**Kick-off: six-axis bench robot arm with a two-finger gripper**

Schools, labs and small machine shops ask our catalogue team for a real six-axis arm that stands on a bench, loads a small machine, sorts parts and serves for teaching. We expect to sell 120 a year. It is a middle-priced product: cost matters, but not at the expense of accuracy or easy repair.

What it must do:
- Working radius 760 mm, from the waist axis to the tool flange. Payload 4 kg at the flange, gripper included.
- Waist travel of at least 300°, and half a turn with full payload in 2 s.
- Repeatability of ±0.1 mm.
- The gripper takes parts up to 60 mm wide: 2.5 kg dry, or 1.2 kg oily.
- If power fails, the arm must not sink and the gripper must not drop its part.
- Students will write bad programs. An axis that overruns at full speed may damage only cheap parts that are quick to change.
- Customers repair it themselves. Belts and other wear parts must come out with hand tools, with no cable cut or rewired.
- No cables hanging outside between base and wrist.

Where it works: indoors, in dust and among oily parts, but without coolant spray, behind a fence with an interlocked door. It may take up a 250 mm square of bench, and weigh at most 22 kg, so that one technician can set it up.

What it must fit:
- Our bench plate: four M10 threads on a 164 mm square, and two 6 mm dowels 152 mm apart, 22 mm ahead of the centre.
- Tools to ISO 9409-1-31.5-4-M5.
- The separate control cabinet: six 200 V servo drives for 980 W of motors in all, with 24 V and 12 V supplies. Its two cables end in round bayonet plugs, MIL-DTL-26482 shell 18.

Processes and suppliers are open.

The designer's answer:

## What full reach costs at the shoulder

I set the shoulder 60 mm ahead of the waist and the elbow 298 mm further on. The forearm's line lies 103 mm off the elbow, and the wrist 292 mm along it. The flange is 100 mm beyond. Stretched out, that is 60 + 298 + √(103² + 292²) + 100 = 768 mm.

The payload then hangs 708 mm from the shoulder: 4 × 9.81 × 0.708 = 27.8 N m. I estimate the arm's own weight at another 35 N m. So the shoulder must hold 63 N m continuously, and every gram beyond it counts.

Repeatability settles the gearing. One arc-minute of play at the waist moves the flange 0.22 mm, more than the whole ±0.1 mm band. All six axes therefore get strain wave reducers with crossed-roller output bearings.

## Where the motors go

A 400 W shoulder motor in line with its reducer would be simplest. Motor and encoder are 84.5 mm long and the reducer 42 mm. That makes 126.5 mm, without a brake, between cheeks that stand 118 mm apart. So the motor lies across the upper arm, 105 mm from the joint, and drives by a 1:1 belt.

The elbow motor could sit at the elbow. Moving its 0.79 kg back by 126 mm saves 0.79 × 9.81 × 0.126 = 1.0 N m at the shoulder, which is all the margin there is. It stays in the upper arm, with a belt. The wrist's pitch motor sits 144 mm behind its joint for the same reason. Only the flange motor drives directly, because it fits along the wrist.

## Six axes: asked and given

- **Waist:** gravity doesn't load it. With an estimated 4.3 kg m² at full stretch, the continuous 35 N m reaches 180°/s in 0.39 s, and half a turn takes 1.4 s.
- **Shoulder:** 63 N m asked, 64 given by a size 20 reducer at 120:1. Size 17 gives 31 and is out.
- **Elbow:** the payload asks 4 × 9.81 × 0.41 = 16 N m, and the links beyond about 9. The size 17 unit gives 31.
- **Roll and pitch:** 3.5 kg in the fingers, 223 mm from the pitch axis, asks 7.7 N m, and the wrist itself under 1. Each gives 10.
- **Flange:** 3.3 N m carries 4 kg up to 84 mm off centre.

The fastest motor, for roll, turns at 300 × 80 × 32/24 ÷ 6 = 5,333 rpm, under its 6,000. The six add up to the cabinet's 980 W.

Spring brakes on the shoulder and elbow input shafts hold 1.3 × 120 = 156 N m and 0.6 × 100 = 60 N m, even if a belt breaks. Roll and pitch have brakes in their motors, which must hold 8.7 / 100, or about 0.09 N m.

## Links from plate

Cast links would need patterns, and their bearing bores would still have to be milled. At 120 arms a year I mill the links from 6061-T6 plate instead. The upper arm is two 10 mm plates, 100 mm wide, on two ribs and closed by two milled webs, so that it doesn't twist. If one windowed plate took the shoulder's whole 113 N m peak, it would see about 14 MPa; stiffness, not strength, sets its size. Dowels keep the bores of a joint in line. Faces that are screwed together are masked from anodising and paint, so that each link is earthed.

Hubs, caps, adapters and rings are turned, then drilled. The base is a 12 mm plate, four columns and a deck. Its skin is two rolled stainless halves, which come off sideways. Covers, belt guards, cable clamps and the gripper's body and fingers are sintered from PA12: no mould to pay for, and covers 2 mm thick. Pivot holes in nylon are reamed. The two strain wave input shafts are C45, hardened and ground where seals and bearings run.

## Fourteen leads through a turning waist

A loop outside the base would wrap round it over 340° of travel. A cup reducer has only a 14 mm hole in its output, and its input shaft blocks that. So the waist gets a hollow reducer, and a 17 mm acetal sleeve through it takes the 16 mm bundle. The roll axis is hollow too, with six leads in a PTFE-lined sleeve.

The slack lies in loose coils in the base and behind the elbow. The bundle is tied down on each side of the first five joints. A slip ring feeds the gripper, whose short lead runs over the flange's rim.

A belt round a hollow axis is trapped by whatever passes through it. So these leads part at a rack of eight in-line sockets and a junction board in the base, and at a rack of five behind the elbow. Unplug them, undo the earth tag, cut the cable tie and slacken the motor, and the belt comes off.

## When a program runs an axis into its end

At full speed and load the waist carries ½ × 4.3 × 3.14² = 21 J. A urethane buffer between a 7075 lug and post is there to take that, but is only 3.5 to 7.7 mm thick on each side; its squeeze and peak force have yet to be worked out. The lug's and post's feet are let into disc and deck, so no screw is sheared. Urethane wedges are meant to do the same at shoulder and elbow, for 12 and 5 J. Buffers are changed after one such blow. Under a closed turret disc, the waist's would cost the lifting of the whole turret, arm and all. So the disc has a hatch with a two-screw lid, which stands over the buffer when the waist is at 136°. The buffer isn't glued: it is a tight sleeve round its post, and pliers pull it off. Roll and pitch have room only for a steel pin in a groove.

## A grip that needs no power

A spring-closed gripper would hold without power, but its opening drive would have to beat the full grip force. I use a Tr 8 × 2 screw, whose 5° lead angle locks itself. A 1.5 N m servo gives about 1,500 N of thrust. Half of that on a 9 mm crank arm, against a 53 mm link, leaves about 120 N at each finger. Aluminium nose plates and a bridge return the thrust to the crank pivots, so none of it passes through nylon or the servo.

Two pads hold 2 × 120 × 0.5 = 120 N dry and, at a friction of 0.25, 60 N oily. Weight, the waist's full speed and its peak braking together pull on a part with √(9.8² + 8.8² + 17²), or about 22 N a kilogram: 55 N for 2.5 kg and 26 N for 1.2 kg. That is at full stretch: drawn in, the arm brakes harder, and the other axes can add to it.

## Building it and opening it again

The base is built first, with its drive hung from the deck, then the turret. The upper arm is built on its far plate, wired and closed, then lowered between the cheeks. Roll drive, forearm and wrist follow, then covers and gripper. Motors, reducers, brakes, belts, bearings, seals and connectors are bought.

In service, the elbow cap comes out with both its bearings and leaves a bore through which pulley and belt are changed. Motors slide in slots to tension the waist, arm, roll and pitch belts. Pins in 3 mm holes reset the zeros.

## Check against the brief

- **Reach:** met, 768 mm.
- **Payload:** 63 of 64 N m on estimated weights; to be checked by weighing, with the flange's brake and the new roll and pitch stops. Carried in the fingers at full reach, the limit is 3.5 kg, gripper included. This is the tightest point of the design.
- **Waist:** met, 340°. Half a turn is calculated at 1.4 s; to be tested.
- **Repeatability:** to be tested.
- **Gripper:** opens to 70 mm, met. Holding is calculated only for the waist at full stretch; the worst braking of all axes must be worked out, and the friction is to be tested.
- **Power failure:** shoulder, elbow and grip hold. Roll and pitch do if their motors' brakes give 0.09 N m, which the parts list must ask for. Missed at the flange, which has no brake, so an off-centre part may slowly turn it. The waist has none either, and needs a level bench.
- **Overrun:** missed for roll and pitch, whose pins take the drives' peak torque and a slow overrun, not a full-speed crash. The waist's buffer is changed through its hatch, with two screws undone. The buffers of waist, shoulder and elbow aren't yet shown to be thick enough: a sum for each, with the force on stops and reducers, is due before release. Then the stops are to be tested, with the blow's effect on deck and columns. The flange has no stop and, with its slip ring, needs none.
- **Repair:** met by the layout; to be tried on the first arm.
- **Cables:** met: none hangs outside, though the bundle lies open between the cheeks. Their life in twist is to be tested.
- **Dust and oil:** to be tested. The shoulder and elbow reducers are sealed, covers are not liquid-tight.
- **Bench space:** met by the arm itself, 200 × 211 mm over the sockets, without the cabinet's plugs. These have 39 mm left; whether they count must be asked of the catalogue team.
- **Mass:** adding up the links gives an estimated 18.8 kg. That meets 22 kg; the first arm must be weighed.
- **Bench, tool and cabinet interfaces:** met: M10 holes on a 164 mm square, 6 mm dowel holes 152 mm apart and 22 mm ahead, four M5 threads on a 31.5 mm circle, and two shell 18 sockets, with all four M10 bolts in the parts list.
- **Cost:** not costed; the parts list must be priced at 120 a year before release.

## What is to be done next

These two changes aren't yet in the model that follows. Both hold up its release.

1. **Flange:** fit a motor with a spring brake that holds at least 3.3 / 50, or about 0.07 N m. It needs room in the wrist, and its weight comes out of the shoulder's last 1 N m.
2. **Roll and pitch:** give both axes stops with cheap buffers, changed from outside and sized for the full-speed blow, which has yet to be worked out. The grooves are too small for them, so they need room of their own, cost some of the roll's travel and, like the flange's brake, add to the shoulder's load.

design.py (build123d, millimetres) builds the pieces and their assembly, and ends with product, the parts list, where each made piece names the folder of its shop programs. Its other words: bodies: what moves as one, the first standing still; joins: how the copies of a body hold; joints: a tree, each at 0 in the pose drawn; loops: pins that close a linkage; couples: gears, screws, belts and cables; cables: drawn only; order: each copy with the way it comes from, and how far; show: about six seconds of the product at work; stands: false if it is held, hung or bolted down; mounted: what a wall, door or bench holds; yearly: how many are made in a year; spec: the ratings, loads, sizes and flows of such a product; drives: what moves each axis; tools: tool points with their payload. Part 1 of 6:

FILE: design.py
"""Six-axis bench arm: 760 mm working radius, 4 kg payload, with a two-finger gripper."""

import math
from functools import cache

from build123d import *


# Each link has a frame of its own: origin on its joint, x along the link, z across it toward the near side.
# Pairs named ..._Z are (from, to) across the link.

# ---- Axes
SHOULDER = (-60, 237)  # J2: ahead of the waist, above the floor
UPPER_ARM = 298  # J2 to J3
OFFSET = 103  # J3 to the J4 line
FOREARM = 292  # foot of the offset to J5
FLANGE_FACE = 100  # J5 to the tool flange
LEAN, PITCH, ROLL, SPREAD = 31.5, 44, 8, 25
WAIST_RANGE, ROLL_RANGE, PITCH_RANGE, TOOL_RANGE = 170, 170, 115, 360  # each way
SHOULDER_RANGE = (-70, 110)  # back and forward from upright
ELBOW_RANGE = (-90, 88)  # the offset, back and forward from the upper arm's line; further, the rear cover or the root would meet the arm
SPREAD_RANGE = (-1.6, 40)  # gripper links, shut with the pads squeezed, and open
OVERRUN = {"J1": 1, "J3": 0.5, "J4": 2, "J5": 3}  # from a soft limit to the stop; J2 has about 1 degree, and J6, with its slip ring, no stop

# ---- Threads and fits
THREAD_PITCH = {2: 0.4, 2.5: 0.45, 3: 0.5, 4: 0.7, 5: 0.8, 6: 1, 8: 1.25, 10: 1.5}
CLEARANCE = {2: 2.4, 2.5: 2.9, 3: 3.4, 4: 4.5, 5: 5.5, 6: 6.6, 8: 9, 10: 11}  # ISO 273, medium
COUNTERBORE = {2: 4.3, 2.5: 4.8, 3: 6.5, 4: 8, 5: 9.5, 6: 11, 10: 18}
CAP_HEAD = {2: 3.8, 2.5: 4.5, 3: 5.5, 4: 7, 5: 8.5, 6: 10, 8: 13, 10: 16}  # ISO 4762
BUTTON_HEAD = {2.5: (4.7, 1.4), 3: (5.7, 1.65), 4: (7.6, 2.2)}  # ISO 7380
SUNK_HEAD = 2.24  # ISO 10642, times the thread
FIT = 0.03  # a pilot is this much under its bore
PRESS, SLIP = 0.01, 0.02  # a bearing's tight ring (N7, k5), and the play of its floating ring
PIN_PRESS = 0.02  # a pressed pin's hole is reamed this much under
PIN_PLAY = 0.03  # a pivot's is reamed this much over
DOWEL, ZERO_PIN = 4, 3  # between a link's plates; the pin that is put across a joint to master it
LEAD = 0.5  # lead-in chamfer
EDGE = 1  # chamfer round a plate
POCKET_R = 7  # corners of milled pockets
STOP_GROOVE, STOP_PLAY = 3.5, 1  # the groove that a stop pin runs in: its depth, and its width over the pin
WALL = 2  # printed covers
GAP = 0.3  # round a printed piece

# ---- Bought units
# Servo motors: flange, pilot, bolt circle, screw, shaft, shaft length, encoder diameter and length
FRAME_60 = dict(side=60, flange=7, pilot=50, circle=70, screw=4, shaft=14, reach=30, encoder=(46, 18))
FRAME_40 = dict(side=40, flange=5, pilot=30, circle=46, screw=4, shaft=8, reach=25, encoder=(36, 20))
FRAME_25 = dict(side=25, flange=4, pilot=20, circle=28, screw=2, shaft=5, reach=12, encoder=(24, 16))
MOTORS = {  # watts: frame, stator length, brake length, rated N m, grams of stator, rotor, brake and encoder
    400: (FRAME_60, 66.5, 0, 1.27, (760, 270, 0, 70)),
    200: (FRAME_60, 49.5, 0, 0.64, (540, 180, 0, 70)),
    100: (FRAME_40, 50, 25, 0.32, (240, 70, 170, 40)),
    50: (FRAME_40, 37, 25, 0.16, (170, 50, 170, 40)),
    30: (FRAME_25, 52, 0, 0.095, (110, 30, 0, 20)),
}
MOTOR_PILOT, MOTOR_END = 2.5, 7  # height of the pilot; end shields
WATTS = {"J1": 200, "J2": 400, "J3": 200, "J4": 100, "J5": 50, "J6": 30}
CUT_SHAFTS = {400: 25, 100: 20, 50: 20}  # by watts: ordered shorter, to end under the covers and behind the J4 reducer
PLUG, PLUG_DEPTH, PLUG_KEY = (12, 8, 6), 2.5, 1.2  # a plug's length, width and height; its nose, and the corner that is cut off that
PLUG_NOSES = {"power": (10, 6.5), "encoder": (11, 3), "low voltage": (7, 7)}  # none enters another's socket
PLUG_SOCKET, PLUG_AT = (8, 3), (4.2, 18)  # width and height; off centre, and from the stator's rear
LINE_PLUG, LINE_SOCKET = (9, 6.5, 9), (10.5, 7.5, 12)  # in-line plugs, which pass the hollow reducers, and their sockets: width, height, length
LINE_NOSES = {"power": (8, 5), "encoder": (8.8, 2.5), "low voltage": (5.5, 5.8)}
LINE_FLANGE, LINE_BARB, LINE_WALL = (0.8, 1.5), (0.5, 3), 0.7  # on a socket: how far they stand out, and their length; its wall at the barbs
SHAFT_FLAT = 0.5  # for set screws
# Strain wave units with a hollow shaft; z = 0 is the flange's seat
HOLLOW = {
    20: dict(flange=(95, 8), circle=(84, 12), body=(74, 25.5), output=(62, 19), cup=51, bolts=(46, 8, 4), shaft=(26, 21), input=(34, 31.5, 27.5), grams=(938, 276, 120)),
    14: dict(flange=(74, 7), circle=(64, 8), body=(54, 26), output=(45, 19), cup=36, bolts=(34, 8, 3), shaft=(18, 14), input=(27, 32.5, 20.5), grams=(483, 142, 74)),
}
# Cup-type strain wave units; z = 0 is the output face, flange is (diameter, front, back)
CUP = {
    20: dict(flange=(93, 28, 38), circle=(82, 8, 5), body=72, nose=66, output=45, bore=14, bolts=(32, 8, 6), pilot=56, cup=51, grams=(735, 150, 95)),
    17: dict(flange=(79, 29, 37), circle=(71, 6, 4), body=63, nose=50, output=38, bore=10, bolts=(27, 6, 5), pilot=48, cup=43, grams=(500, 115, 65)),
    14: dict(flange=(70, 9, 15), circle=(62, 6, 3), body=54, length=26, output=40, bolts=(30, 6, 3), shaft=(6, 35.5), cup=36, grams=(270, 100, 40)),
    11: dict(flange=(59, 7, 12), width=27.6, ears=(24.5, 9), body=40, length=32, output=24, bolts=(15, 6, 2.5), cup=28, grams=(125, 45, 15)),
}
CUP_PILOT, CUP_BODY = 4, 16  # lengths behind and before the flange
BRAKES = {20: (56, 50, 1.3, 170), 17: (48, 42, 0.6, 125)}  # by reducer size: diameter, bolt circle, N m, grams
BRAKE_LENGTH, BRAKE_HUB = 12, (16, 30)  # the hub's diameter, and its end from the reducer's flange
OUTPUT_THREAD = 10  # depth of the holes in a reducer's output
BEARINGS = {"688": (8, 16, 5, 10.6), "6800": (10, 19, 5, 12.9), "6804": (20, 32, 7, 23.8), "6806": (30, 42, 7, 34)}  # bore, outside, width, inner ring
BEARING_SHOULDER = {"6804": 29, "6806": 39}  # bore of the shoulder under an outer ring
SHAFT_SEAL, DUST_SEAL = (10, 17, 3), (74, 79, 4)  # bore, outside, width
SEAL_LIP, SEAL_GRIP = 0.35, 0.2  # how far a lip is pressed; the oversize of a lip seal's case
END_SEAL, END_SEAL_GRIP = (4, 8), 0.7  # a rubber cap: where it sits in a reducer's output, and its oversize
O_RING, O_RING_ROOM = 1.5, (4, 1.15)  # cord; its recess, over the pilot and deep
KEYS = {"wave": (2, 8, 1.2), "brake": (3, 8, 1.8)}  # DIN 6885: width, length, depth in the shaft
# HTD 3M belts: teeth on the reducer, teeth on the motor, centres, width
BELT_PITCH, BELT_LAND, BELT_BACK, BELT_TOOTH = 3, 0.38, 0.8, (1.8, 1.15)
BELTS = {"J1": (44, 44, 51, 9), "J2": (36, 36, 105, 9), "J3": (36, 36, 126, 6), "J4": (32, 24, 29.75, 6), "J5": (24, 24, 144, 6)}
PULLEY_MARGIN, PULLEY_FLANGE = 1.5, (1.2, 1)  # from the belt's edge to the pulley's end; over the pitch line, and thick
HTD_GROOVE, HTD_TIP = (0.95, 1.25), (0.3, 1.29)  # HTD 3M pulley bar: a groove's radius and depth; a tip's radius, and its centre from the groove's middle
WAVE_PILOT = (2, 1)  # the step on a hollow reducer's input that centres its pulley: under the input's diameter, and long
HOLLOW_DRIVES = {"J1": 20, "J4": 14}  # reducer sizes
TIE, TIE_HEAD = (3.6, 1.2), (6.4, 6.2, 4.6)  # a cable tie's width and thickness
LIMITER = (4.5, 6, 9, 1)  # keeps an M4 screw's load off the nylon: bore, outside, flange and its thickness
TRIM = (0.8, 2.5)  # U-section edge trim: wall, and how far it laps over the sheet
LINER = (11.7, 0.5, 1)  # PTFE tube, pressed into the J4 sleeve: outside, wall, and how far it stands out

# ---- Base, in the floor's frame
PLATE, PLATE_T, PLATE_R = 200, 12, 18
ANCHOR, ANCHOR_SINK = 82, 7  # four counterbored holes for low-head M10
LOCATORS = [(-22, -76), (-22, 76)]  # 6 mm dowel holes
WELL, WELL_FLOOR, WELL_PAD, WELL_END = 176, 4, 13, 72  # diameter, floor, round each column, at the rear
WELL_RELIEFS, WELL_SKIN = [((-72, 3), (-48, 48)), ((17, 53), (-40, 54))], 2  # where nothing is screwed to its floor
BARREL, BARREL_T = 183, 0.61
DECK_Z, DECK_BOSS, DECK_SINK = (121, 131), 3, 2.2  # the heads of its screws stay under the stop lug
DECK = 181.7
DECK_WINDOWS, DECK_WINDOW = [(-31, 31), (84, 101), (-101, -84)], (67, 29)  # angles; radius and width
COLUMN, COLUMN_ANGLES = 17.46, (-59, -126, 126, 59)
COLUMN_SPIGOT, COLUMN_TENON, COLUMN_ENTRY = 12, (14, 10), 2  # in the deck; in the plate, where it clocks the column; how far both enter
COLUMN_CIRCLE = BARREL - 2 * BARREL_T - COLUMN
BARREL_TOP_SCREWS, BARREL_LOW_SCREWS = ((8, 45, 135, 172, -172, -135, -45, -8), 126), (COLUMN_ANGLES[1:], 37)  # angles, height
LABEL_ANGLE, LABEL_Z, LABEL_T, LABEL_SCREWS = 28, (14, 68), 0.61, (21, 62)
BOX_X, BOX_W, BOX_TOP, BOX_WALL = (76, 97), 76, 100, 4
BOX_NOTCH = 25  # half the angle that the barrel leaves open
BOX_FOOT, BOX_SIDE = 8.5, 3  # its lower wall, and the other three
BOX_SCREWS = [(86, -27), (86, 27)]
SOCKET_Z, SOCKET_BORE, SOCKET_FLANGE, SOCKET_HOLES = (80, 36), 28.5, 33, 13.5  # power, signals: MIL-DTL-26482 shell 18, whose coupling rings are 35.3 across
SOCKET_SHELL, SOCKET_BAYONET = (-12, 2, 13.5), (2, 31, 10.5)  # its back, flange and mouth, from the box's face; three pins: diameter, circle, place
BOARD, BOARD_T, BOARD_AT, BOARD_HOLES, STANDOFF = (58, 70), 1.6, (35, 0), (24, 30), 10
ENCODER_PORTS, TRUNK_PORT, CELL_AT = [(-17, -20 + 8 * k) for k in range(6)], (22.5, 0), (3.5, 0)  # on the board
CELL_HOLES, CELL_HOLE = [(-6, -23.25), (6, 23.25)], 2.64  # the AA holder's, from its middle
EARTH_POINTS, EARTH_TAG = [(0, -81), (0, 81)], (8, 0.8, 12)  # from the socket, and to the turret; a tag's eye, thickness and barrel's end
BASE_RACK, BASE_RACK_PLACES = (22, -50), [(x, y) for y in (18, 28, 38, 48) for x in (-6.5, 6.5)]  # for the harness' sockets
RACK_T, RACK_RIM, RACK_PLAY, RACK_FOOT, RACK_SCREW = 6, 2, 0.2, (8, 3, 24), 8  # the foot's width, thickness and length; from its middle
WAIST_COIL = dict(r=29, z=72, length=58, turns=2)  # the harness' slack for J1 lies beside the motor, its axis level
MOTOR_PLATE, MOTOR_PLATE_T, MOTOR_EARS, MOTOR_SLOTS, SLIDE = 62, 5, (38, 82), (11.5, 36), 3
SPACER = 7
WAIST_SEAT = DECK_Z[1] + DECK_BOSS
WAIST_PULLEY = WAIST_SEAT - HOLLOW[20]["input"][1] - BELTS["J1"][3] - 2 * PULLEY_MARGIN
MOTOR_DROP = MOTOR_PLATE_T + 0.5  # from a pulley's end to its motor's face
WAIST_SLEEVE = dict(tube=20, bore=17, pilot=27, flange=38, screws=(32, 3), length=75, seat=5)

# ---- Turret; the cheeks are drawn about J2
DISC, DISC_Z, DISC_SKIRT = 192, (132, 160), 187
DISC_POCKETS, DISC_POCKET = [(165, 195)], (68, 30, 4.5)  # angles; radius, width and depth
DISC_SEAT = WAIST_SEAT + HOLLOW[20]["output"][1]
DISC_EARTH = (56, -35)  # radius and angle of the earth point
PILOT_DEPTH = 1.5  # of a seat for a reducer's output
CHEEK_Z, CHEEK_R, CHEEK_EDGE = (59, 70), 50, 1.5
CHEEK_FOOT = (-58, 54)  # from the waist axis
CHEEK_BACK, CHEEK_THROAT = (186, 40), (163, 14)  # height of the centre, radius
CHEEK_POCKET, CHEEK_WALL = [(24, -49, 7), (98, -49, 7), (88, -32, 12), (52, -4, 7)], 4  # circles that the pocket in the inner face runs round
CHEEK_SCREWS, CHEEK_DOWELS = (-46, -16, 14, 44), (-37, 35)
CAP, CAP_T, CAP_SCREWS, CAP_CONE = 82, 5.5, (69, 8), (57, 24, 10)
CAP_PILOT, HUB_PILOT = 44, 46
RATING_PLATE, RATING_AT, RATING_T, RATING_HOLES = (62, 40), (58, -55), 0.61, (28, 17)
INDEX_PLATE, INDEX_AT, INDEX_T, INDEX_HOLES = (10, 24), (87, 12), 1.52, 7  # size; radius and angle of the J1 mastering hole in its middle
SHOULDER_ZERO = (45.5, 67.5)  # radius, and angle on the arm, of the J2 mastering hole

# ---- Upper arm
ARM_Z, ARM_R, ARM_TIP_R, ARM_TAPER = (41, 51), 50, 46, 285
COVER_X, COVER_W, COVER_R, COVER_H, COVER_BEVEL, COVER_WALL = (60, 258), 92, 20, 7, 9, 2
COVER_SCREWS = [(x, y) for x in (78, 170, 231) for y in (-38.5, 38.5)]
COVER_SEAT = 2.5  # under the screws' heads
COVER_LIP = (70, 83, 3)  # the low end at the shoulder: from where to where it rises, and its height
RIB_X, RIB_T, RIB_SCREW, RIB_DOWEL = (67, 240), 8, 29, 38
RIB_NOTCH, RIB_HOLE, RIB_WINDOW, RIB_R = (47, 16.2), (40, -31, 12), (17, -4, 21), 5  # belt, middle and side ways; their corners
LANE = -37  # where the harness runs
CLAMP_SADDLE, CLAMP_W, CLAMP_Z = (4.5, 7.5), 8, (2.5, 6, 10, 11.5)  # harness clamps: from the screw; width; foot, the tie's seat from and to, top
CLAMP_SCREW = (-24.2, 0)  # its place on a rib
ARM_EARTH = (128, -40)  # on the far plate's inner face
BELT_GUARD, BELT_GUARD_T, BELT_GUARD_EARS = 46.4, 1.6, (24.2, 14)  # width and wall; screws on a rib
SHOULDER_GUARD_Z, SHOULDER_DRUM, ELBOW_GUARD_X, ELBOW_GUARD_TOP = (31.5, 38), (26, 9.5), 206, 31.5  # the drum: diameter, lower end
PLATE_SINK = 2  # for the heads of the motor plates' screws
WRAP_R, WRAP_T, WRAP_END, WRAP_W, WRAP_SCREW = 48.5, 0.76, 244, 81.4, 27
WRAP_SLOT = (-8, 34, 36)  # round the bend: from z, to z, and on along the rear leg
WEB_T, WEB_BOSS, WEB_R = 1.5, (8, 6.5, 7.4), 2  # shear webs under the wrap's legs: floor; a boss's length, width and height, and its corners
WEB_SCREWS, WEB_Y, WEB_SINK = (-70.5, -50.5, 0, 50.5, 70.5), (43, 47.4), 4  # from its middle; the screws and its outer face, from the arm's middle
BELT_WAY, BELT_WAY_FLOOR = 42, 48
ARM_WINDOWS, ARM_WINDOW_W = [(76, 134), (143, 232)], {1: 60, -1: 68}  # near and far
RING, RING_Z, RING_SCREWS = 84, (49.5, 58.5), (72, 4, 45)
ELBOW_CAP, ELBOW_CAP_T, ELBOW_CAP_SCREWS = 72, 5, (61, 6)
ELBOW_HUB_PILOT, ELBOW_HUB_SCREWS = (52, 2), (60, 6)
OUTPUT_Z = {20: -CHEEK_Z[0], 17: -ARM_Z[1] + ELBOW_HUB_PILOT[1]}  # output faces of the J2 and J3 reducers
BACK_Z = {size: z + CUP[size]["flange"][2] for size, z in OUTPUT_Z.items()}  # backs of their flanges
PULLEY_Z = {20: 34.5, 17: 18.5}  # each leaves a gap over it, through which a new belt goes round the shaft's tail
ADAPTER_FLANGE, ADAPTER_T = 7.5, 14
INPUT_SHAFT, INPUT_END, INPUT_COLLAR = 10, 8, (12.5, 1.5)
WAVE_Z = (-8, 3.5)  # the wave generator, from the back of the flange

# ---- Elbow; x points rearward and y up from J3. The roll housing is drawn along the J4 line, z rearward.
ELBOW_Z, ELBOW_R, ELBOW_TOP = (32, 40), 40, (51.5, OFFSET - 26)
TAIL_Z = {20: RING_Z[1] - 1.5, 17: ELBOW_Z[1] - 1.5}  # near ends of the input shafts
ELBOW_SCREWS, ELBOW_DOWEL = [(-35.5, OFFSET - 35.5), (-3.5, OFFSET - 35.5)], (-28, OFFSET - 32.5)
ELBOW_POCKET = (66, (45, 60), 3)  # in the inner faces: width, span, what is left
ELBOW_ZERO = 41.5  # radius of the J3 mastering hole
RISER = (9.5, 24.5)  # x and z of the harness on its way up
ELBOW_EARTH = (16, OFFSET - 32)  # on the near plate, under the rear cover
ELBOW_RACK, ELBOW_RACK_PLACES = 35.5, [(6.5, 11.5 + 9.5 * k) for k in range(5)]  # on the near plate's top edge
ROLL_COIL = dict(r=21.5, at=(6.5, 17), z=(54, -8), turns=2.375, entry=(-21, 19))  # the slack for J4 lies over the motor
ROLL_CLAMP = 45  # on the far plate's top edge
GUARD, GUARD_T, GUARD_AT = (24, 80), 1.21, 45  # size; place along the plates' edges
GUARD_SCREW = -9  # from a guard's middle, clear of the buffers
HOUSING, HOUSING_Z, HOUSING_FLOOR = 97, (-57, 3), -50
ROLL_SEAT, ROLL_LEDGE, ROLL_ROOM = -69, -26, (90, -22, 43)  # room: diameter, floor, the motor's slot
ROLL_BELT_ROOM = (-47, 32, -45, 14)  # floor, width, bottom, corners
ROLL_RELIEF = ((-56, -41), 1.5)  # for the tips of the motor's screws: span, depth
ROLL_POCKET = (36, 13, (24, 156), -51)  # radius, width, angles, floor
ROLL_STOP = (44, 5)  # radius, pin
ROLL_ZERO, ZERO_DEPTH = (60, -44, 218), 5  # J4 is mastered by two pins on one bar: angle, place in the housing and in the root; depth
ROLL_PLATE, ROLL_SLOTS = (78, -18, 10), [(x, y) for x in (-33, 33) for y in (-10, 2)]  # width, from, to
ROLL_SLEEVE = dict(tube=13.4, bore=11.6, pilot=17, flange=28, screws=(23, 3), length=72, seat=6)
HOOD_R, HOOD_SKIRT, HOOD_FLOOR, HOOD_SCREW = 50, -41, -50.5, (38, -31)
HOOD_BACK = (73, 91, 76)  # rear face at the top, the middle and the bottom
HOOD_NOTCH = (66, 63)  # in its floor, for the wrap's screws when the elbow folds back: width, end
HOOD_BEVEL, HOOD_ROUND = (56, 12), 6  # where the side bevels start; half the width that they leave

# ---- Forearm; x points rearward from J5. The root is drawn along the J4 line.
FORK_Z, FORK_NOSE, FORK_H, FORK_END, FORK_CORNER = (32, 40), 36.5, 38, 210, 5
FORK_RIB_X, FORK_RIB_SCREW = 100, 24
FORK_ROOT_SCREWS = [(203, -24), (203, 24)]
FORK_ROOT_DOWEL, FORK_RIB_DOWEL, FORK_DOWEL_DEPTH = (202, 12), (FORK_RIB_X, 12), 6
FORK_WINDOW = (121, 188, 56)  # the J5 motor comes out through it
FORK_POCKETS, FORK_POCKET_W, FORK_SKIN = {1: [(31, 93)], -1: [(40, 93), (171, 188)]}, 54, 2.5  # under the side covers
ROOT, ROOT_Z, ROOT_ROUND = 107, (196, 228), 6
ROOT_POCKET = (38.5, 15, 22, 13)  # under each crown cover: radius, width, half angle, depth
ROOT_EARTH = (0, -25.5)  # on its front face
ROOT_SEAT = FOREARM + ROLL_SEAT - HOLLOW[14]["output"][1]
COLLAR_T, COLLAR_SCREWS = 6, (88, 4, 45)
SIDE_COVER_H, SIDE_COVER_BEVEL, SIDE_COVER_CONE, SIDE_COVER_SEAT = 16, (7, 9), 52, 5
SIDE_COVER_BUMP = (46, 24, 2.5)
SIDE_COVER_SCREWS = [(x, y) for x in (40, 195) for y in (-32, 32)]
CROWN, CROWN_RIM, CROWN_RAMP, CROWN_SCREW = 8, 2, 18, 129
PITCH_OUTPUT = 17  # the J5 reducer's output face, on the far side
STUB = dict(flange=40, pilot=26, bore=15, screws=(33, 3, 60))
PITCH_STOP = (25, 6)  # radius, pin
PITCH_ZERO = (25, 30)  # radius, and angle on the fork, of the J5 mastering hole

# ---- Wrist; x runs along the tool from J5, y toward its belly
WRIST_Z, WRIST_H, WRIST_FRONT = (23, 31), 30, 84
WRIST_BLOCK, WRIST_EAR = 38, (-22, -13)
WRIST_SCREWS = [(45, -10.5), (45, 10.5), (79, -18.5), (79, 18.5)]
WRIST_DOWELS, WRIST_DOWEL = [(44, 24), (72, -24)], (3, 8)
WRIST_EARTH = (46, 13)  # x and z on the body's back
SADDLE_AT, SADDLE_FOOT, SADDLE_SCREW, SADDLE_END = (5, -22), (-1.5, 1.5), -7, 14  # its screw in the ear; in the sizes of a harness clamp
SHELL = [(0, 0, 45), (67, -25, 17), (60, 21, 24), (5, 28, 20)]  # circles that its outline runs round
SHELL_ROUND, SHELL_SCREWS = 7, [(-18, 58), (18, 58)]
SHELL_VENT, SHELL_VENT_AT = 2, (65, 38)  # in the belly's near side
SHELL_SEAT = {1: 44, -1: 35}  # under the screws' heads, in the belly and in the back
OUTLET_AT, OUTLET, OUTLET_HOLE = 39, (33, 3, 18), 14
TOOL_OUTPUT, TOOL_MOTOR_BORE = 86, 35
TOOL_FLANGE, TOOL_FLANGE_Z = 55, (85, 94)
TOOL_FACE = dict(spigot=40, recess=(20, 6), circle=31.5, pin=5)  # ISO 9409-1-31.5-4-M5
TOOL_LEAD, TOOL_GROOVE = (2.5, 150, 35), (3.2, 15.5)  # the gripper's lead: diameter, angle, radius over the rim; its groove in the flange's back: size, inner end
TOOL_ZERO = (270, 60, 79)  # J6 is mastered like J4: the hole in the flange, a second one for a tommy bar, and the place of its mate in the wrist
SLIP_RING = (27, 39, 3)  # bore, outside, thickness of each half; both sit on pilots
SLIP_LUGS, SLIP_LUG = 45, (6, 1.2)  # the stator's: circle; width and thickness
ROTOR_SCREWS, ROTOR_THREAD, ROTOR_PILOT = (33, 2, 120), 2.4, 2.5  # into its back; the flange's spigot for it
SLIP_TAIL, SLIP_SOCKET = (25, 28), 65  # the stator's tail, from the axis; its socket, along the tool

# ---- Gripper; x along the tool from J5, y toward a finger, z toward the servo
GRIP_X, GRIP_W, GRIP_Z, GRIP_LID, LID_WALL = (94, 136), 60, (-22, 15), 36, 2
GRIP_BASE = (105, 111, 22)  # the adapter's face, the screws' seat, and the adapter's top
BODY_SCREWS, BODY_DOWELS, LID_SCREWS = (16, 18.5), (10, 24), (99.5, 24)
CRANK_PIVOT, LINK_PIVOT, LINK = (155.5, 17), (145, 28), 53
CRANK_T, CRANK_GAP, CRANK_ENDS, CRANK_PIN = 3.04, 8, (5.5, 3.5), 4  # a pair of plates on each side
CRANK_ARM, TOGGLE = (9, -109), 9.5  # the short arm's length and angle; the toggle plates that join it to the nut
TOGGLE_Z, TOGGLE_EYE, TOGGLE_WAIST = (2, 3.9), 3.75, (3, 4)  # the waist clears the nut: half its width, and its radius
SCREW, SCREW_LEAD, SCREW_CORE = 8, 2, 5.5  # Tr 8 x 2, DIN 103: at a lead angle of 5 degrees it locks itself, and the work stays held without power
SCREW_HUB, SCREW_HUB_END, SCREW_THREAD, SCREW_END = 9.4, 146, (150, 174), 189
SCREW_FLOAT = 0.8  # the hub slides on the servo's spline and stands so far off its shoulder, three times what the printed body may stray
NUT, NUT_EAR = (10, 10.4, 14.1), (9.2, 3.8)  # length, width and height; its pins off centre, and the ears' thickness
JOURNAL, THRUST_COLLAR, THRUST_BEARING = 4, (13, 1.9), (14, 4)  # outside and thickness; AXK 0414 between two washers AS 0414
BUSH, BUSH_LENGTH = 5.5, {"Crank": 3, "Bridge": 4}  # wrapped PTFE bushes, bore 4
E_CLIP, E_CLIP_GROOVE, END_PLAY = (3.2, 7, 0.6), 0.7, 0.15  # DIN 6799: groove, outside, thickness; of the lead screw in the bridge
BRIDGE, BRIDGE_PIN = (6, 21), 7  # thickness and width; its pins off centre
NOSE_Z, NOSE_T, NOSE_EYE = 7.2, 3.42, 4.5  # two plates take the screw's thrust from the bridge back to the cranks' pivots, so that none goes through nylon
NOSE_PIN, NOSE_LUG = (141, 15), 5  # they are pinned to two lugs of the body
SERVO_X, SERVO_W, SERVO_Z, SERVO_BOSS = (105.3, 131.3), 20, (-10, 30), (15, 3.4)
SERVO_SCREWS, SERVO_TAB, SERVO_SOCKET = (14.5, 6), 19, (121, 26)  # z and y; top of the wall that they pass; x and z
SPLINE, SPLINE_X, SERVO_NECK = (25, 5.4, 5.9), (135, 140), 7  # the 25T servo spline: teeth, root, tip; the shaft behind it
BAND_W, BAND_T, BAND_EYE, BAND_PINS = 19, 3, 4.5, [(113, 26.5), (132.5, 26.5)]
BAND_TONGUE = (108.5, 8.6)  # in the body: start, width
LINK_W, LINK_T, PIN = 31, 8, 3
LINK_GAPS, LINK_SLOTS = (10, 39), (17, 32, 4, 3)  # ends of the forks; from, to, off centre, width
FINGER_X, FINGER_Y, FINGER_W, FINGER_HOLES = (6, 45), (-21.7, 0.8), 24, (16, 27.5, 39)  # from the outer link's tip
JAW_T, JAW_SCREW, PAD_T = 3.04, 20, 2
TOE_IN = 0.5  # the pads' tips meet first, and lie flat once the pivots' play is taken up

# ---- Stops of J1 to J3. Buffers of urethane rubber, 95 Shore A, take an overrun at rated speed and load (21, 12 and 5 J), and are changed after one.
WAIST_STOP = (142, -16)  # circle and angle of the lug's screw
STOP_SPAN, STOP_FIN, STOP_R = (60, 87), 6, 4  # the lug under the disc and the post on the deck: radii, thickness of the fins, corners of the feet
STOP_KEY, STOP_KEY_PLAY = 2, 0.05  # the feet are let in, so that no screw takes the blow in shear
LUG_ANGLE, LUG_FOOT, LUG_Z = -10, (-21, 7), (135.5, 145.5)  # of its fin; its foot, from the fin's middle; the fin
POST_FOOT, POST_SCREW, POST_Z, POST_BUFFER_WALL, POST_BUFFER_GRIP = 32, 10.5, (135, 145), 3, 0.2  # width; from the middle; the fin; round the fin's ends; the buffer's slot is so much smaller than the fin
HATCH, HATCH_LID, HATCH_SCREW = (34, (55, 91), 25), ((45, 96), 34, 1.52), (50, 11)  # in the disc, over the J1 buffer when the waist is at 136 degrees: angle, span and width; the lid's span, width and thickness
SHOULDER_BUFFER, SHOULDER_BUFFER_GAP = (27, 16), 0.7  # wedges under the edges of the arm's plates: length, low end; left at the soft limits
BUFFER_FOOT, BUFFER_FOOT_SCREW = 19.05, 8  # lifts the rear ones: height; from its middle
ELBOW_BUFFER = (34, 47.5)  # wedges on the second rib, from the arm's middle

SIDE = Location(Plane.XZ)
SHOULDER_FRAME = SIDE * Pos(*SHOULDER)
ARM_FRAME = SHOULDER_FRAME * Rot(0, 0, 90 - LEAN)
ARM_TIP = ARM_FRAME * Pos(UPPER_ARM, 0)
ELBOW_FRAME = ARM_TIP * Rot(0, 0, LEAN - 90)
ALONG_X, ALONG_Y, FLIP = Rot(0, 90, 0), Rot(-90, 0, 0), Rot(180, 0, 0)  # turn z along x, along y, and over
ROLL_FRAME = ELBOW_FRAME * Pos(0, OFFSET) * ALONG_X
FORE_FRAME = ELBOW_FRAME * Pos(-FOREARM, OFFSET)
ROOT_FRAME = FORE_FRAME * ALONG_X
WRIST_FRAME = FORE_FRAME * Rot(0, 0, 180 + PITCH)
GRIP_FRAME = WRIST_FRAME * Rot(90 + ROLL, 0, 0)
TOOL_FRAME = GRIP_FRAME * ALONG_X
FLOOR = Location()

UP, DOWN = (Align.CENTER, Align.CENTER, Align.MIN), (Align.CENTER, Align.CENTER, Align.MAX)
CENTRE = [(0, 0)]


# ================================================================ Patterns and features

def polar(r, angle):
    return r * math.cos(math.radians(angle)), r * math.sin(math.radians(angle))


def circle(d, count, start=0, at=(0, 0)):
    """Points evenly spaced on a bolt circle."""
    return moved([polar(d / 2, start + 360 * k / count) for k in range(count)], at)


def corners(x, y, at=(0, 0)):
    return moved([(sx * x, sy * y) for sx in (-1, 1) for sy in (-1, 1)], at)


def moved(points, by):
    return [(x + by[0], y + by[1]) for x, y in points]


def far(span):
    """A span across a link, mirrored to the far side."""
    return -span[1], -span[0]


def middle(span):
    return (span[0] + span[1]) / 2


def size(span):
    return span[1] - span[0]


def tangent_outline(*circles):
    """The face inside a line drawn anticlockwise round circles (x, y, r); r is 0 at a corner and negative in a hollow."""
    runs = []
    for (x0, y0, r0), (x1, y1, r1) in zip(circles, circles[1:] + circles[:1]):
        way = math.degrees(math.atan2(y1 - y0, x1 - x0) + math.asin((r0 - r1) / math.hypot(x1 - x0, y1 - y0)))
        runs.append((Vector(x0, y0) + polar(r0, way - 90), Vector(x1, y1) + polar(r1, way - 90)))
    edges = []
    for (_, _, r), (a, b), (c, d) in zip(circles, runs[-1:] + runs, runs):
        edges += [Edge.make_tangent_arc(b, b - a, c)] if r else []
        edges.append(Edge.make_line(c, d))
    return Face(Wire(edges))


def contour(profile):
    """A turned section (diameter, z, edge) as (radius, z, arc to here); edge is a chamfer, or a round if negative."""
    points, out = [Vector(p[0] / 2, p[1]) for p in profile], []
    for k, p in enumerate(profile):
        edge, here = p[2] if len(p) > 2 else 0, points[k]
        back, on = (points[k - 1] - here).normalized(), (points[(k + 1) % len(points)] - here).normalized()
        if edge:
            a, b = here + back * abs(edge), here + on * abs(edge)
            out += [(a.X, a.Y, 0), (b.X, b.Y, math.copysign(edge, on.cross(back).Z) if edge < 0 else 0)]
        else:
            out.append((here.X, here.Y, 0))
    return out


def turn(profile, mode=Mode.ADD, frame=FLOOR):
    """Revolves a section about z."""
    points = contour(profile)
    with BuildSketch(Plane(frame * SIDE)) as section:
        with BuildLine():
            for a, b in zip(points[-1:] + points, points):
                RadiusArc(a[:2], b[:2], -b[2]) if b[2] else Line(a[:2], b[:2])
        make_face()
    revolve(section.sketch, Axis(frame), mode=mode)


def rod(points, d, span, frame=FLOOR, mode=Mode.ADD):
    with Locations(*[frame * Pos(x, y, min(span)) for x, y in points]):
        Cylinder(d / 2, abs(size(span)), align=UP, mode=mode)


def block(x, y, z, r=0, frame=FLOOR, mode=Mode.ADD):
    """A box between three spans, its upright edges rounded by r."""
    with BuildSketch(Plane(frame * Pos(middle(x), middle(y), min(z)))) as plan:
        RectangleRounded(abs(size(x)), abs(size(y)), r) if r else Rectangle(abs(size(x)), abs(size(y)))
    extrude(plan.sketch, abs(size(z)), mode=mode)


def pocket(x, y, z, r=0, frame=FLOOR):
    block(x, y, z, r, frame, Mode.SUBTRACT)


def about(width):
    return -width / 2, width / 2


def drill(points, d, span, frame=FLOOR):
    rod(points, d, span, frame, Mode.SUBTRACT)


def flare(points, d, depth, span, frame=FLOOR):
    """A 45 degree mouth on holes that start at span[0]."""
    with Locations(*[frame * Pos(x, y, span[0]) * (FLIP if size(span) > 0 else FLOOR) for x, y in points]):
        Cone(d / 2, d / 2 + depth, depth, align=DOWN, mode=Mode.SUBTRACT)


def seat(points, d, span, frame=FLOOR, lead=LEAD):
    """A bore with a lead-in at span[0]."""
    drill(points, d, span, frame)
    flare(points, d, lead, span, frame)


def tap(points, m, z, depth, frame=FLOOR):
    """Blind threads from z; the tap drill goes two pitches deeper."""
    drill(points, m, (z, z + depth), frame)
    drill(points, m - THREAD_PITCH[m], (z, z + depth + math.copysign(2 * THREAD_PITCH[m], depth)), frame)


def counterbore(points, m, span, sink, frame=FLOOR):
    drill(points, CLEARANCE[m], span, frame)
    drill(points, COUNTERBORE[m], (span[0], span[0] + math.copysign(sink, size(span))), frame)


def countersink(points, m, span, frame=FLOOR):
    drill(points, CLEARANCE[m], span, frame)
    flare(points, CLEARANCE[m], (SUNK_HEAD * m - CLEARANCE[m]) / 2, span, frame)


def slots(points, width, travel, span, angle=0):
    with BuildSketch(Plane.XY.offset(min(span))) as plan:
        with Locations(*points):
            SlotCenterToCenter(travel, width, rotation=angle)
    extrude(plan.sketch, abs(size(span)), mode=Mode.SUBTRACT)


def arc_slot(at, r, width, angles):
    with BuildSketch() as plan:
        SlotArc(Edge.make_three_point_arc(*moved([polar(r, a) for a in (angles[0], middle(angles), angles[1])], at)), width)
    return plan.face()


def arc_groove(at, r, width, angles, span):
    with BuildSketch(Plane.XY.offset(min(span))) as plan:
        add(arc_slot(at, r, width, angles))
    extrude(plan.sketch, abs(size(span)), mode=Mode.SUBTRACT)


def stop_groove(stop, limits, overrun, zero=0):
    """Radius, width and angles of a groove whose ends a stop pin meets so far beyond a joint's limits."""
    r, pin = stop
    more = overrun - math.degrees(STOP_PLAY / 2 / r)
    return r, pin + STOP_PLAY, (zero + limits[0] - more, zero + limits[1] + more)


def rim(builder, side=1):
    """The outer edges of the top face, or of the bottom one."""
    return builder.faces().sort_by(Axis.Z)[-1 if side > 0 else 0].outer_wire().edges()


def radial(angle, z=0):
    """A frame whose z points outward from the upright axis."""
    return Rot(0, 0, angle) * Pos(0, 0, z) * ALONG_X


def motor_bolts(frame, at=(0, 0)):
    return circle(frame["circle"], 4, 45, at)


def output_bolts(unit):
    return circle(*unit["bolts"][:2])


def flange_bolts(unit):
    return circle(*unit["circle"][:2])


# Across a link ALONG_X takes points as (-z, y), and ALONG_Y as (x, -z).
ANCHORS = corners(ANCHOR, ANCHOR)
COLUMNS = [polar(COLUMN_CIRCLE / 2, angle) for angle in COLUMN_ANGLES]
BOARD_POINTS = corners(*BOARD_HOLES, BOARD_AT)
SOCKET_POINTS = [(-z, 0) for z in SOCKET_Z]
SOCKET_SCREWS = [p for at in SOCKET_POINTS for p in corners(SOCKET_HOLES, SOCKET_HOLES, at)]
WAIST_MOTOR = (-BELTS["J1"][2], 0)
LUG_FRAME, POST_FRAME = Rot(0, 0, LUG_ANGLE), Rot(0, 0, LUG_ANGLE + 180)
WAIST_STOP_SCREW, LUG_BOLT = ([polar(WAIST_STOP[0] / 2, WAIST_STOP[1] - turned)] for turned in (0, LUG_ANGLE))
POST_BOLTS = [(middle(STOP_SPAN), side * POST_SCREW) for side in (-1, 1)]
HATCH_FRAME, HATCH_BOLTS = Rot(0, 0, HATCH[0]), [(HATCH_SCREW[0], side * HATCH_SCREW[1]) for side in (-1, 1)]
CHEEK_BOLTS, CHEEK_PINS = ([(x, side * middle(CHEEK_Z)) for side in (-1, 1) for x in row] for row in (CHEEK_SCREWS, CHEEK_DOWELS))
INDEX_FRAME = Rot(0, 0, INDEX_AT[1]) * Pos(INDEX_AT[0], 0)
INDEX_POINTS = [(0, -INDEX_HOLES), (0, INDEX_HOLES)]
WAIST_ZERO, DISC_EARTH_POINT = [polar(*INDEX_AT)], [polar(*DISC_EARTH)]
BUFFER_SLOPE = math.radians(SHOULDER_RANGE[1] - 90)  # at both limits the arm's lower edge lies on one line
FRONT_BUFFER_X = SHOULDER[0] + (ARM_R + SHOULDER_BUFFER_GAP - (SHOULDER[1] - DISC_Z[1] - SHOULDER_BUFFER[1]) * math.cos(BUFFER_SLOPE)) / math.sin(BUFFER_SLOPE)
FRONT_BUFFERS, REAR_BUFFERS = ([(FRONT_BUFFER_X + SHOULDER_BUFFER[0] / 2 + lift / math.tan(BUFFER_SLOPE), side * middle(ARM_Z)) for side in (1, -1)] for lift in (0, BUFFER_FOOT))
FOOT_HOLES = [(-BUFFER_FOOT_SCREW, 0), (BUFFER_FOOT_SCREW, 0)]
FOOT_BOLTS = [point for at in REAR_BUFFERS for point in moved(FOOT_HOLES, at)]
TIP = (UPPER_ARM, 0)
ARM_MOTOR = {20: (BELTS["J2"][2], 0), 17: (UPPER_ARM - BELTS["J3"][2], 0)}
RIB_BOLTS = [(x, y) for x in RIB_X for y in (-RIB_SCREW, RIB_SCREW)]
RIB_PINS = [(x, RIB_DOWEL) for x in RIB_X]
WEB_BOLTS = [(middle(RIB_X) + x, side * WEB_Y[0]) for x in WEB_SCREWS for side in (-1, 1)]
BELT_GUARD_BOLTS = [(side * BELT_GUARD_EARS[0], BELT_GUARD_EARS[1]) for side in (-1, 1)]
ARM_MOTOR_BOLTS = [point for at in ARM_MOTOR.values() for point in corners(*MOTOR_SLOTS, at)]
WRAP_BOLTS = [(x, z) for x in RIB_X for z in (-WRAP_SCREW, WRAP_SCREW)]
WRAP_IN = WRAP_R - WRAP_T
ELBOW_SLOPE = math.degrees(math.atan2(ELBOW_TOP[0], ELBOW_TOP[1]) - math.asin(ELBOW_R / math.hypot(*ELBOW_TOP)))
GUARD_FRAMES = [Rot(0, 0, -side * ELBOW_SLOPE) * Pos(side * ELBOW_R, GUARD_AT) * Rot(0, side * 90, 0) for side in (-1, 1)]
GUARD_BOLTS = [(-middle(ELBOW_Z), GUARD_SCREW), (middle(ELBOW_Z), GUARD_SCREW)]
ROLL_MOTOR = (0, -BELTS["J4"][2])
ROLL_STOP_PIN, ELBOW_CLAMP_SCREW = [(0, ROLL_STOP[0])], [(-RISER[1], 4)]
HOOD_BOLT = [(HOOD_SCREW[0], OFFSET + HOOD_SCREW[1])]
ELBOW_RACK_BOLTS, ROLL_CLAMP_SCREW = [(ELBOW_RACK + x, -middle(ELBOW_Z)) for x in (-RACK_SCREW, RACK_SCREW)], [(ROLL_CLAMP, middle(ELBOW_Z))]
PITCH_MOTOR = (BELTS["J5"][2], 0)
FORK_RIB_BOLTS = [(FORK_RIB_X, -FORK_RIB_SCREW), (FORK_RIB_X, FORK_RIB_SCREW)]
CROWN_BOLTS = [(CROWN_SCREW, -middle(FORK_Z)), (CROWN_SCREW, middle(FORK_Z))]
SHELL_BOLTS = [(x, -z) for z, x in SHELL_SCREWS]
TOOL_BOLTS = circle(TOOL_FACE["circle"], 4)
TOOL_PIN = [polar(TOOL_FACE["circle"] / 2, 45)]
TOOL_EARS = corners(*CUP[11]["ears"][::-1])
STATOR_BOLTS, ROTOR_BOLTS = circle(SLIP_LUGS, 2, 90), circle(*ROTOR_SCREWS)
BODY_BOLTS, BODY_PINS = corners(*BODY_SCREWS), [(BODY_DOWELS[0], side * BODY_DOWELS[1]) for side in (-1, 1)]
LID_BOLTS = [(LID_SCREWS[0], side * LID_SCREWS[1]) for side in (-1, 1)]
SERVO_BOLTS = [(-SERVO_SCREWS[0], side * SERVO_SCREWS[1]) for side in (-1, 1)]
CRANK_PIVOTS = [(CRANK_PIVOT[0], side * CRANK_PIVOT[1]) for side in (-1, 1)]
NOSE_PINS = [(NOSE_PIN[0], side * NOSE_PIN[1]) for side in (-1, 1)]
BRIDGE_X = (SCREW_THREAD[1] + THRUST_COLLAR[1] + THRUST_BEARING[1], SCREW_THREAD[1] + THRUST_COLLAR[1] + THRUST_BEARING[1] + BRIDGE[0])
BRIDGE_PINS = [(middle(BRIDGE_X), side * BRIDGE_PIN) for side in (-1, 1)]
DRIVE_PIN = [polar(*CRANK_ARM)]
COUPLER = (CRANK_PIVOT[0] - LINK_PIVOT[0], CRANK_PIVOT[1] - LINK_PIVOT[1])


# ================================================================ Base

FOOT_SINK, COLUMN_SEAT = {6: 6.5, 4: 4.5}, COLUMN_ENTRY + 0.2
BASE_CLAMP_SCREW = [(-15.5, WAIST_COIL["length"])]
BASE_RACK_BOLTS = moved([(-RACK_SCREW, 0), (RACK_SCREW, 0)], BASE_RACK)


def column_tenon(play=0):
    with BuildSketch() as plan:
        SlotOverall(COLUMN_TENON[0] - play, COLUMN_TENON[1] - play)
    return plan.face()


def make_base_plate():
    through = (PLATE_T, 0)
    with BuildPart() as plate:
        block(about(PLATE), about(PLATE), through, PLATE_R)
        chamfer(rim(plate), EDGE)
        with BuildSketch(Plane.XY.offset(WELL_FLOOR)) as well:
            Circle(WELL / 2)
            with Locations((WELL_END, 0)):
                Rectangle(WELL, WELL, align=(Align.MIN, Align.CENTER), mode=Mode.SUBTRACT)
            with Locations(*COLUMNS):
                Circle(WELL_PAD, mode=Mode.SUBTRACT)
            with Locations(*EARTH_POINTS):
                Circle(EARTH_TAG[0] + 1, mode=Mode.SUBTRACT)
            fillet(well.vertices(), POCKET_R)
        extrude(amount=PLATE_T, mode=Mode.SUBTRACT)
        with BuildSketch(Plane.XY.offset(PLATE_T)):
            for angle in COLUMN_ANGLES:
                add(Rot(0, 0, angle) * Pos(COLUMN_CIRCLE / 2, 0) * column_tenon())
        extrude(amount=-COLUMN_SEAT, mode=Mode.SUBTRACT)
        for x, y in WELL_RELIEFS:
            pocket(x, y, (WELL_SKIN, WELL_FLOOR), POCKET_R)
        counterbore(ANCHORS, 10, through, ANCHOR_SINK)
        drill(LOCATORS, 6, through)
        counterbore(COLUMNS, 6, (0, PLATE_T), FOOT_SINK[6])
        counterbore(BOX_SCREWS, 4, (0, PLATE_T), FOOT_SINK[4])
        drill(BOARD_POINTS + BASE_CLAMP_SCREW + BASE_RACK_BOLTS, 3, through)
        drill(EARTH_POINTS, 4, through)
    return plate.part


COLUMN_Z = (PLATE_T - COLUMN_ENTRY, DECK_Z[0] + COLUMN_ENTRY)
COLUMN_SECTION = [(0, COLUMN_Z[0]), (COLUMN, COLUMN_Z[0]), (COLUMN, DECK_Z[0], LEAD), (COLUMN_SPIGOT - 2 * FIT, DECK_Z[0]),
                  (COLUMN_SPIGOT - 2 * FIT, COLUMN_Z[1], LEAD), (0, COLUMN_Z[1])]
COLUMN_THREAD = 15


def make_column():
    with BuildPart() as column:
        turn(COLUMN_SECTION)
        with BuildSketch(Plane.XY.offset(COLUMN_Z[0])):
            Circle(COLUMN)
            add(column_tenon(2 * FIT), mode=Mode.SUBTRACT)
        extrude(amount=COLUMN_ENTRY, mode=Mode.SUBTRACT)
        chamfer(rim(column, -1), LEAD)
        tap(CENTRE, 6, COLUMN_Z[0], COLUMN_THREAD)
        tap(CENTRE, 6, COLUMN_Z[1], -COLUMN_THREAD)
        tap(CENTRE, 3, COLUMN / 2, -7, radial(0, BARREL_LOW_SCREWS[1]))
        for z in LABEL_SCREWS:
            tap(CENTRE, 2.5, COLUMN / 2, -3.6, radial(0, z))
    return column.part


DECK_SECTION = [(HOLLOW[20]["body"][0], WAIST_SEAT, LEAD), (HOLLOW[20]["body"][0], DECK_Z[0], LEAD), (DECK, DECK_Z[0], LEAD), (DECK, DECK_Z[1], LEAD),
                (HOLLOW[20]["flange"][0], DECK_Z[1]), (HOLLOW[20]["flange"][0], WAIST_SEAT, LEAD)]


def stop_seat(foot):
    """The spans of the pocket for a stop's foot."""
    return [(low - STOP_KEY_PLAY, high + STOP_KEY_PLAY) for low, high in (STOP_SPAN, foot)]


def make_deck():
    unit, through = HOLLOW[20], (WAIST_SEAT, DECK_Z[0])
    with BuildPart() as deck:
        turn(DECK_SECTION)
        for angles in DECK_WINDOWS:
            arc_groove((0, 0), *DECK_WINDOW, angles, through)
        tap(flange_bolts(unit), 3, WAIST_SEAT, -9)
        counterbore(COLUMNS, 6, DECK_Z[::-1], DECK_SINK)
        drill(COLUMNS, COLUMN_SPIGOT, (DECK_Z[0], DECK_Z[0] + COLUMN_SEAT))
        drill(WAIST_ZERO, ZERO_PIN, through)
        drill(corners(*MOTOR_SLOTS, WAIST_MOTOR), 4, through)
        pocket(*stop_seat(about(POST_FOOT)), (DECK_Z[1] - STOP_KEY, DECK_Z[1]), STOP_R, POST_FRAME)
        drill(POST_BOLTS, 5, through, POST_FRAME)
        for angle in BARREL_TOP_SCREWS[0]:
            tap(CENTRE, 3, DECK / 2, -7, radial(angle, BARREL_TOP_SCREWS[1]))
    return deck.part


POST_FOOT_Z = (DECK_Z[1] - STOP_KEY, POST_Z[0])


def make_stop_post():
    with BuildPart() as post:
        block(STOP_SPAN, about(POST_FOOT), POST_FOOT_Z, STOP_R)
        block(STOP_SPAN, about(STOP_FIN), POST_Z)
        countersink(POST_BOLTS, 5, POST_FOOT_Z[::-1])
    return post.part

def make_waist_buffer():
    """A tight sleeve round the post's fin, pulled off through the disc's hatch. The lug's fin meets either flank squarely, and squeezes it evenly."""
    angle = math.radians(180 - WAIST_RANGE - OVERRUN["J1"])
    inner, outer = STOP_SPAN[0] - POST_BUFFER_WALL, STOP_SPAN[1] + POST_BUFFER_WALL
    with BuildPart() as buffer:
        with BuildSketch() as plan:
            Polygon(*[(x, side * (x * math.tan(angle) - STOP_FIN / 2 / math.cos(angle))) for x, side in ((inner, -1), (outer, -1), (outer, 1), (inner, 1))], align=None)
            fillet(plan.vertices().group_by(Axis.X)[-1], 2)
        extrude(amount=size(POST_Z))
        pocket((STOP_SPAN[0] + POST_BUFFER_GRIP / 2, STOP_SPAN[1] - POST_BUFFER_GRIP / 2), about(STOP_FIN - POST_BUFFER_GRIP), (0, size(POST_Z)))
    return buffer.part


def curved_sheet(outside, thickness, z, angles, mode=Mode.ADD):
    """Part of an upright tube, between two angles."""
    with BuildSketch(Plane(Rot(0, 0, angles[0]) * SIDE)) as section:
        with Locations((outside - thickness / 2, middle(z))):
            Rectangle(thickness, size(z))
    revolve(section.sketch, Axis.Z, size(angles), mode=mode)


BARREL_HOLES = [*[(angle, z, 3) for angles, z in (BARREL_TOP_SCREWS, BARREL_LOW_SCREWS) for angle in angles],
                *[(COLUMN_ANGLES[0], z, 2.5) for z in LABEL_SCREWS]]
BARREL_SEAM = 0.2  # half the angle of the seams at the front and the rear


def barrel_half(side):
    """The angles that a half spans, and its holes; side is 1 for the near one."""
    return sorted((-side * BARREL_SEAM, -side * (180 - BARREL_SEAM))), [hole for hole in BARREL_HOLES if hole[0] * side < 0]


def barrel(side):
    """Each half comes off sideways, and bares the J1 drive, the board and its cell."""
    angles, holes = barrel_half(side)
    with BuildPart() as half:
        curved_sheet(BARREL / 2, BARREL_T, (PLATE_T, DECK_Z[1]), angles)
        curved_sheet(BARREL / 2 + 1, 3, (0, BOX_TOP + GAP), (-BOX_NOTCH, BOX_NOTCH), Mode.SUBTRACT)
        for angle, z, m in holes:
            drill(CENTRE, CLEARANCE[m], (BARREL / 2 - 2, BARREL / 2 + 1), radial(angle, z))
    return half.part


def make_near_barrel():
    return barrel(1)


def make_far_barrel():
    return barrel(-1)


def make_label_plate():
    with BuildPart() as label:
        curved_sheet(BARREL / 2 + LABEL_T, LABEL_T, LABEL_Z, about(LABEL_ANGLE))
        for z in LABEL_SCREWS:
            drill(CENTRE, CLEARANCE[2.5], (BARREL / 2 - 1, BARREL / 2 + 2), radial(0, z))
    return label.part


def make_socket_box():
    with BuildPart() as box:
        block((-BOX_TOP, -PLATE_T), about(BOX_W), BOX_X, 2, ALONG_X)
        chamfer(box.faces().sort_by(Axis.X)[-1].edges(), EDGE)
        pocket((BOX_SIDE - BOX_TOP, -PLATE_T - BOX_FOOT), about(BOX_W - 2 * BOX_SIDE), (BOX_X[0], BOX_X[1] - BOX_WALL), POCKET_R, ALONG_X)
        seat(SOCKET_POINTS, SOCKET_BORE, BOX_X[::-1], ALONG_X)
        drill(SOCKET_SCREWS, 3, (BOX_X[1] - BOX_WALL, BOX_X[1]), ALONG_X)
        drill(BOX_SCREWS, 4, (PLATE_T, PLATE_T + BOX_FOOT + 2))
    return box.part


def make_junction_board():
    with BuildPart() as board:
        block(about(BOARD[0]), about(BOARD[1]), (0, BOARD_T))
        drill(corners(*BOARD_HOLES), 3.2, (0, BOARD_T))
        drill(moved(CELL_HOLES, CELL_AT), CELL_HOLE, (0, BOARD_T))
    return board.part


def motor_plate(slotted):
    """Carries a 60 frame motor, and slides along x to tighten the belt; the slots are in whichever piece a key reaches."""
    through = (0, MOTOR_PLATE_T)
    with BuildPart() as plate:
        with BuildSketch() as plan:
            Rectangle(MOTOR_PLATE, MOTOR_PLATE)
            Rectangle(*MOTOR_EARS)
            fillet(plan.vertices(), 4)
        extrude(amount=MOTOR_PLATE_T)
        seat(CENTRE, FRAME_60["pilot"], through)
        drill(motor_bolts(FRAME_60), 4, through)
        if slotted:
            slots(corners(*MOTOR_SLOTS), CLEARANCE[4], SLIDE, through)
        else:
            drill(corners(*MOTOR_SLOTS), 4, through)
    return plate.part


def make_waist_motor_plate():
    return motor_plate(slotted=True)


def make_arm_motor_plate():
    return motor_plate(slotted=False)


SLEEVE_FLANGE, SLEEVE_CLOCK = 2, 22.5


def sleeve_bolts(sizes, way=1):
    return circle(sizes["screws"][0], 2, way * SLEEVE_CLOCK)


def sleeve_section(tube, bore, pilot, flange, screws, length, seat):
    return [(bore, SLEEVE_FLANGE, EDGE), (bore, -length, 0.3), (tube, -length, 0.3), (tube, -seat), (pilot - 0.1, -seat, LEAD), (pilot - 0.1, 0), (flange, 0),
            (flange, SLEEVE_FLANGE)]


def cable_sleeve(sizes):
    with BuildPart() as sleeve:
        turn(sleeve_section(**sizes))
        drill(sleeve_bolts(sizes), CLEARANCE[sizes["screws"][1]], (0, SLEEVE_FLANGE))
    return sleeve.part


def make_waist_sleeve():
    return cable_sleeve(WAIST_SLEEVE)


# ================================================================ Turret

DISC_FLOOR, CHEEK_SINK, BUFFER_FOOT_SINK = DISC_SEAT - PILOT_DEPTH, 4.5, 4
DISC_SECTION = [(WAIST_SLEEVE["pilot"], DISC_Z[1], LEAD), (WAIST_SLEEVE["pilot"], DISC_SEAT), (HOLLOW[20]["output"][0], DISC_SEAT),
                (HOLLOW[20]["output"][0], DISC_FLOOR, LEAD), (DISC_SKIRT, DISC_FLOOR), (DISC_SKIRT, DISC_Z[0], LEAD), (DISC, DISC_Z[0], EDGE), (DISC, DISC_Z[1], CHEEK_EDGE)]
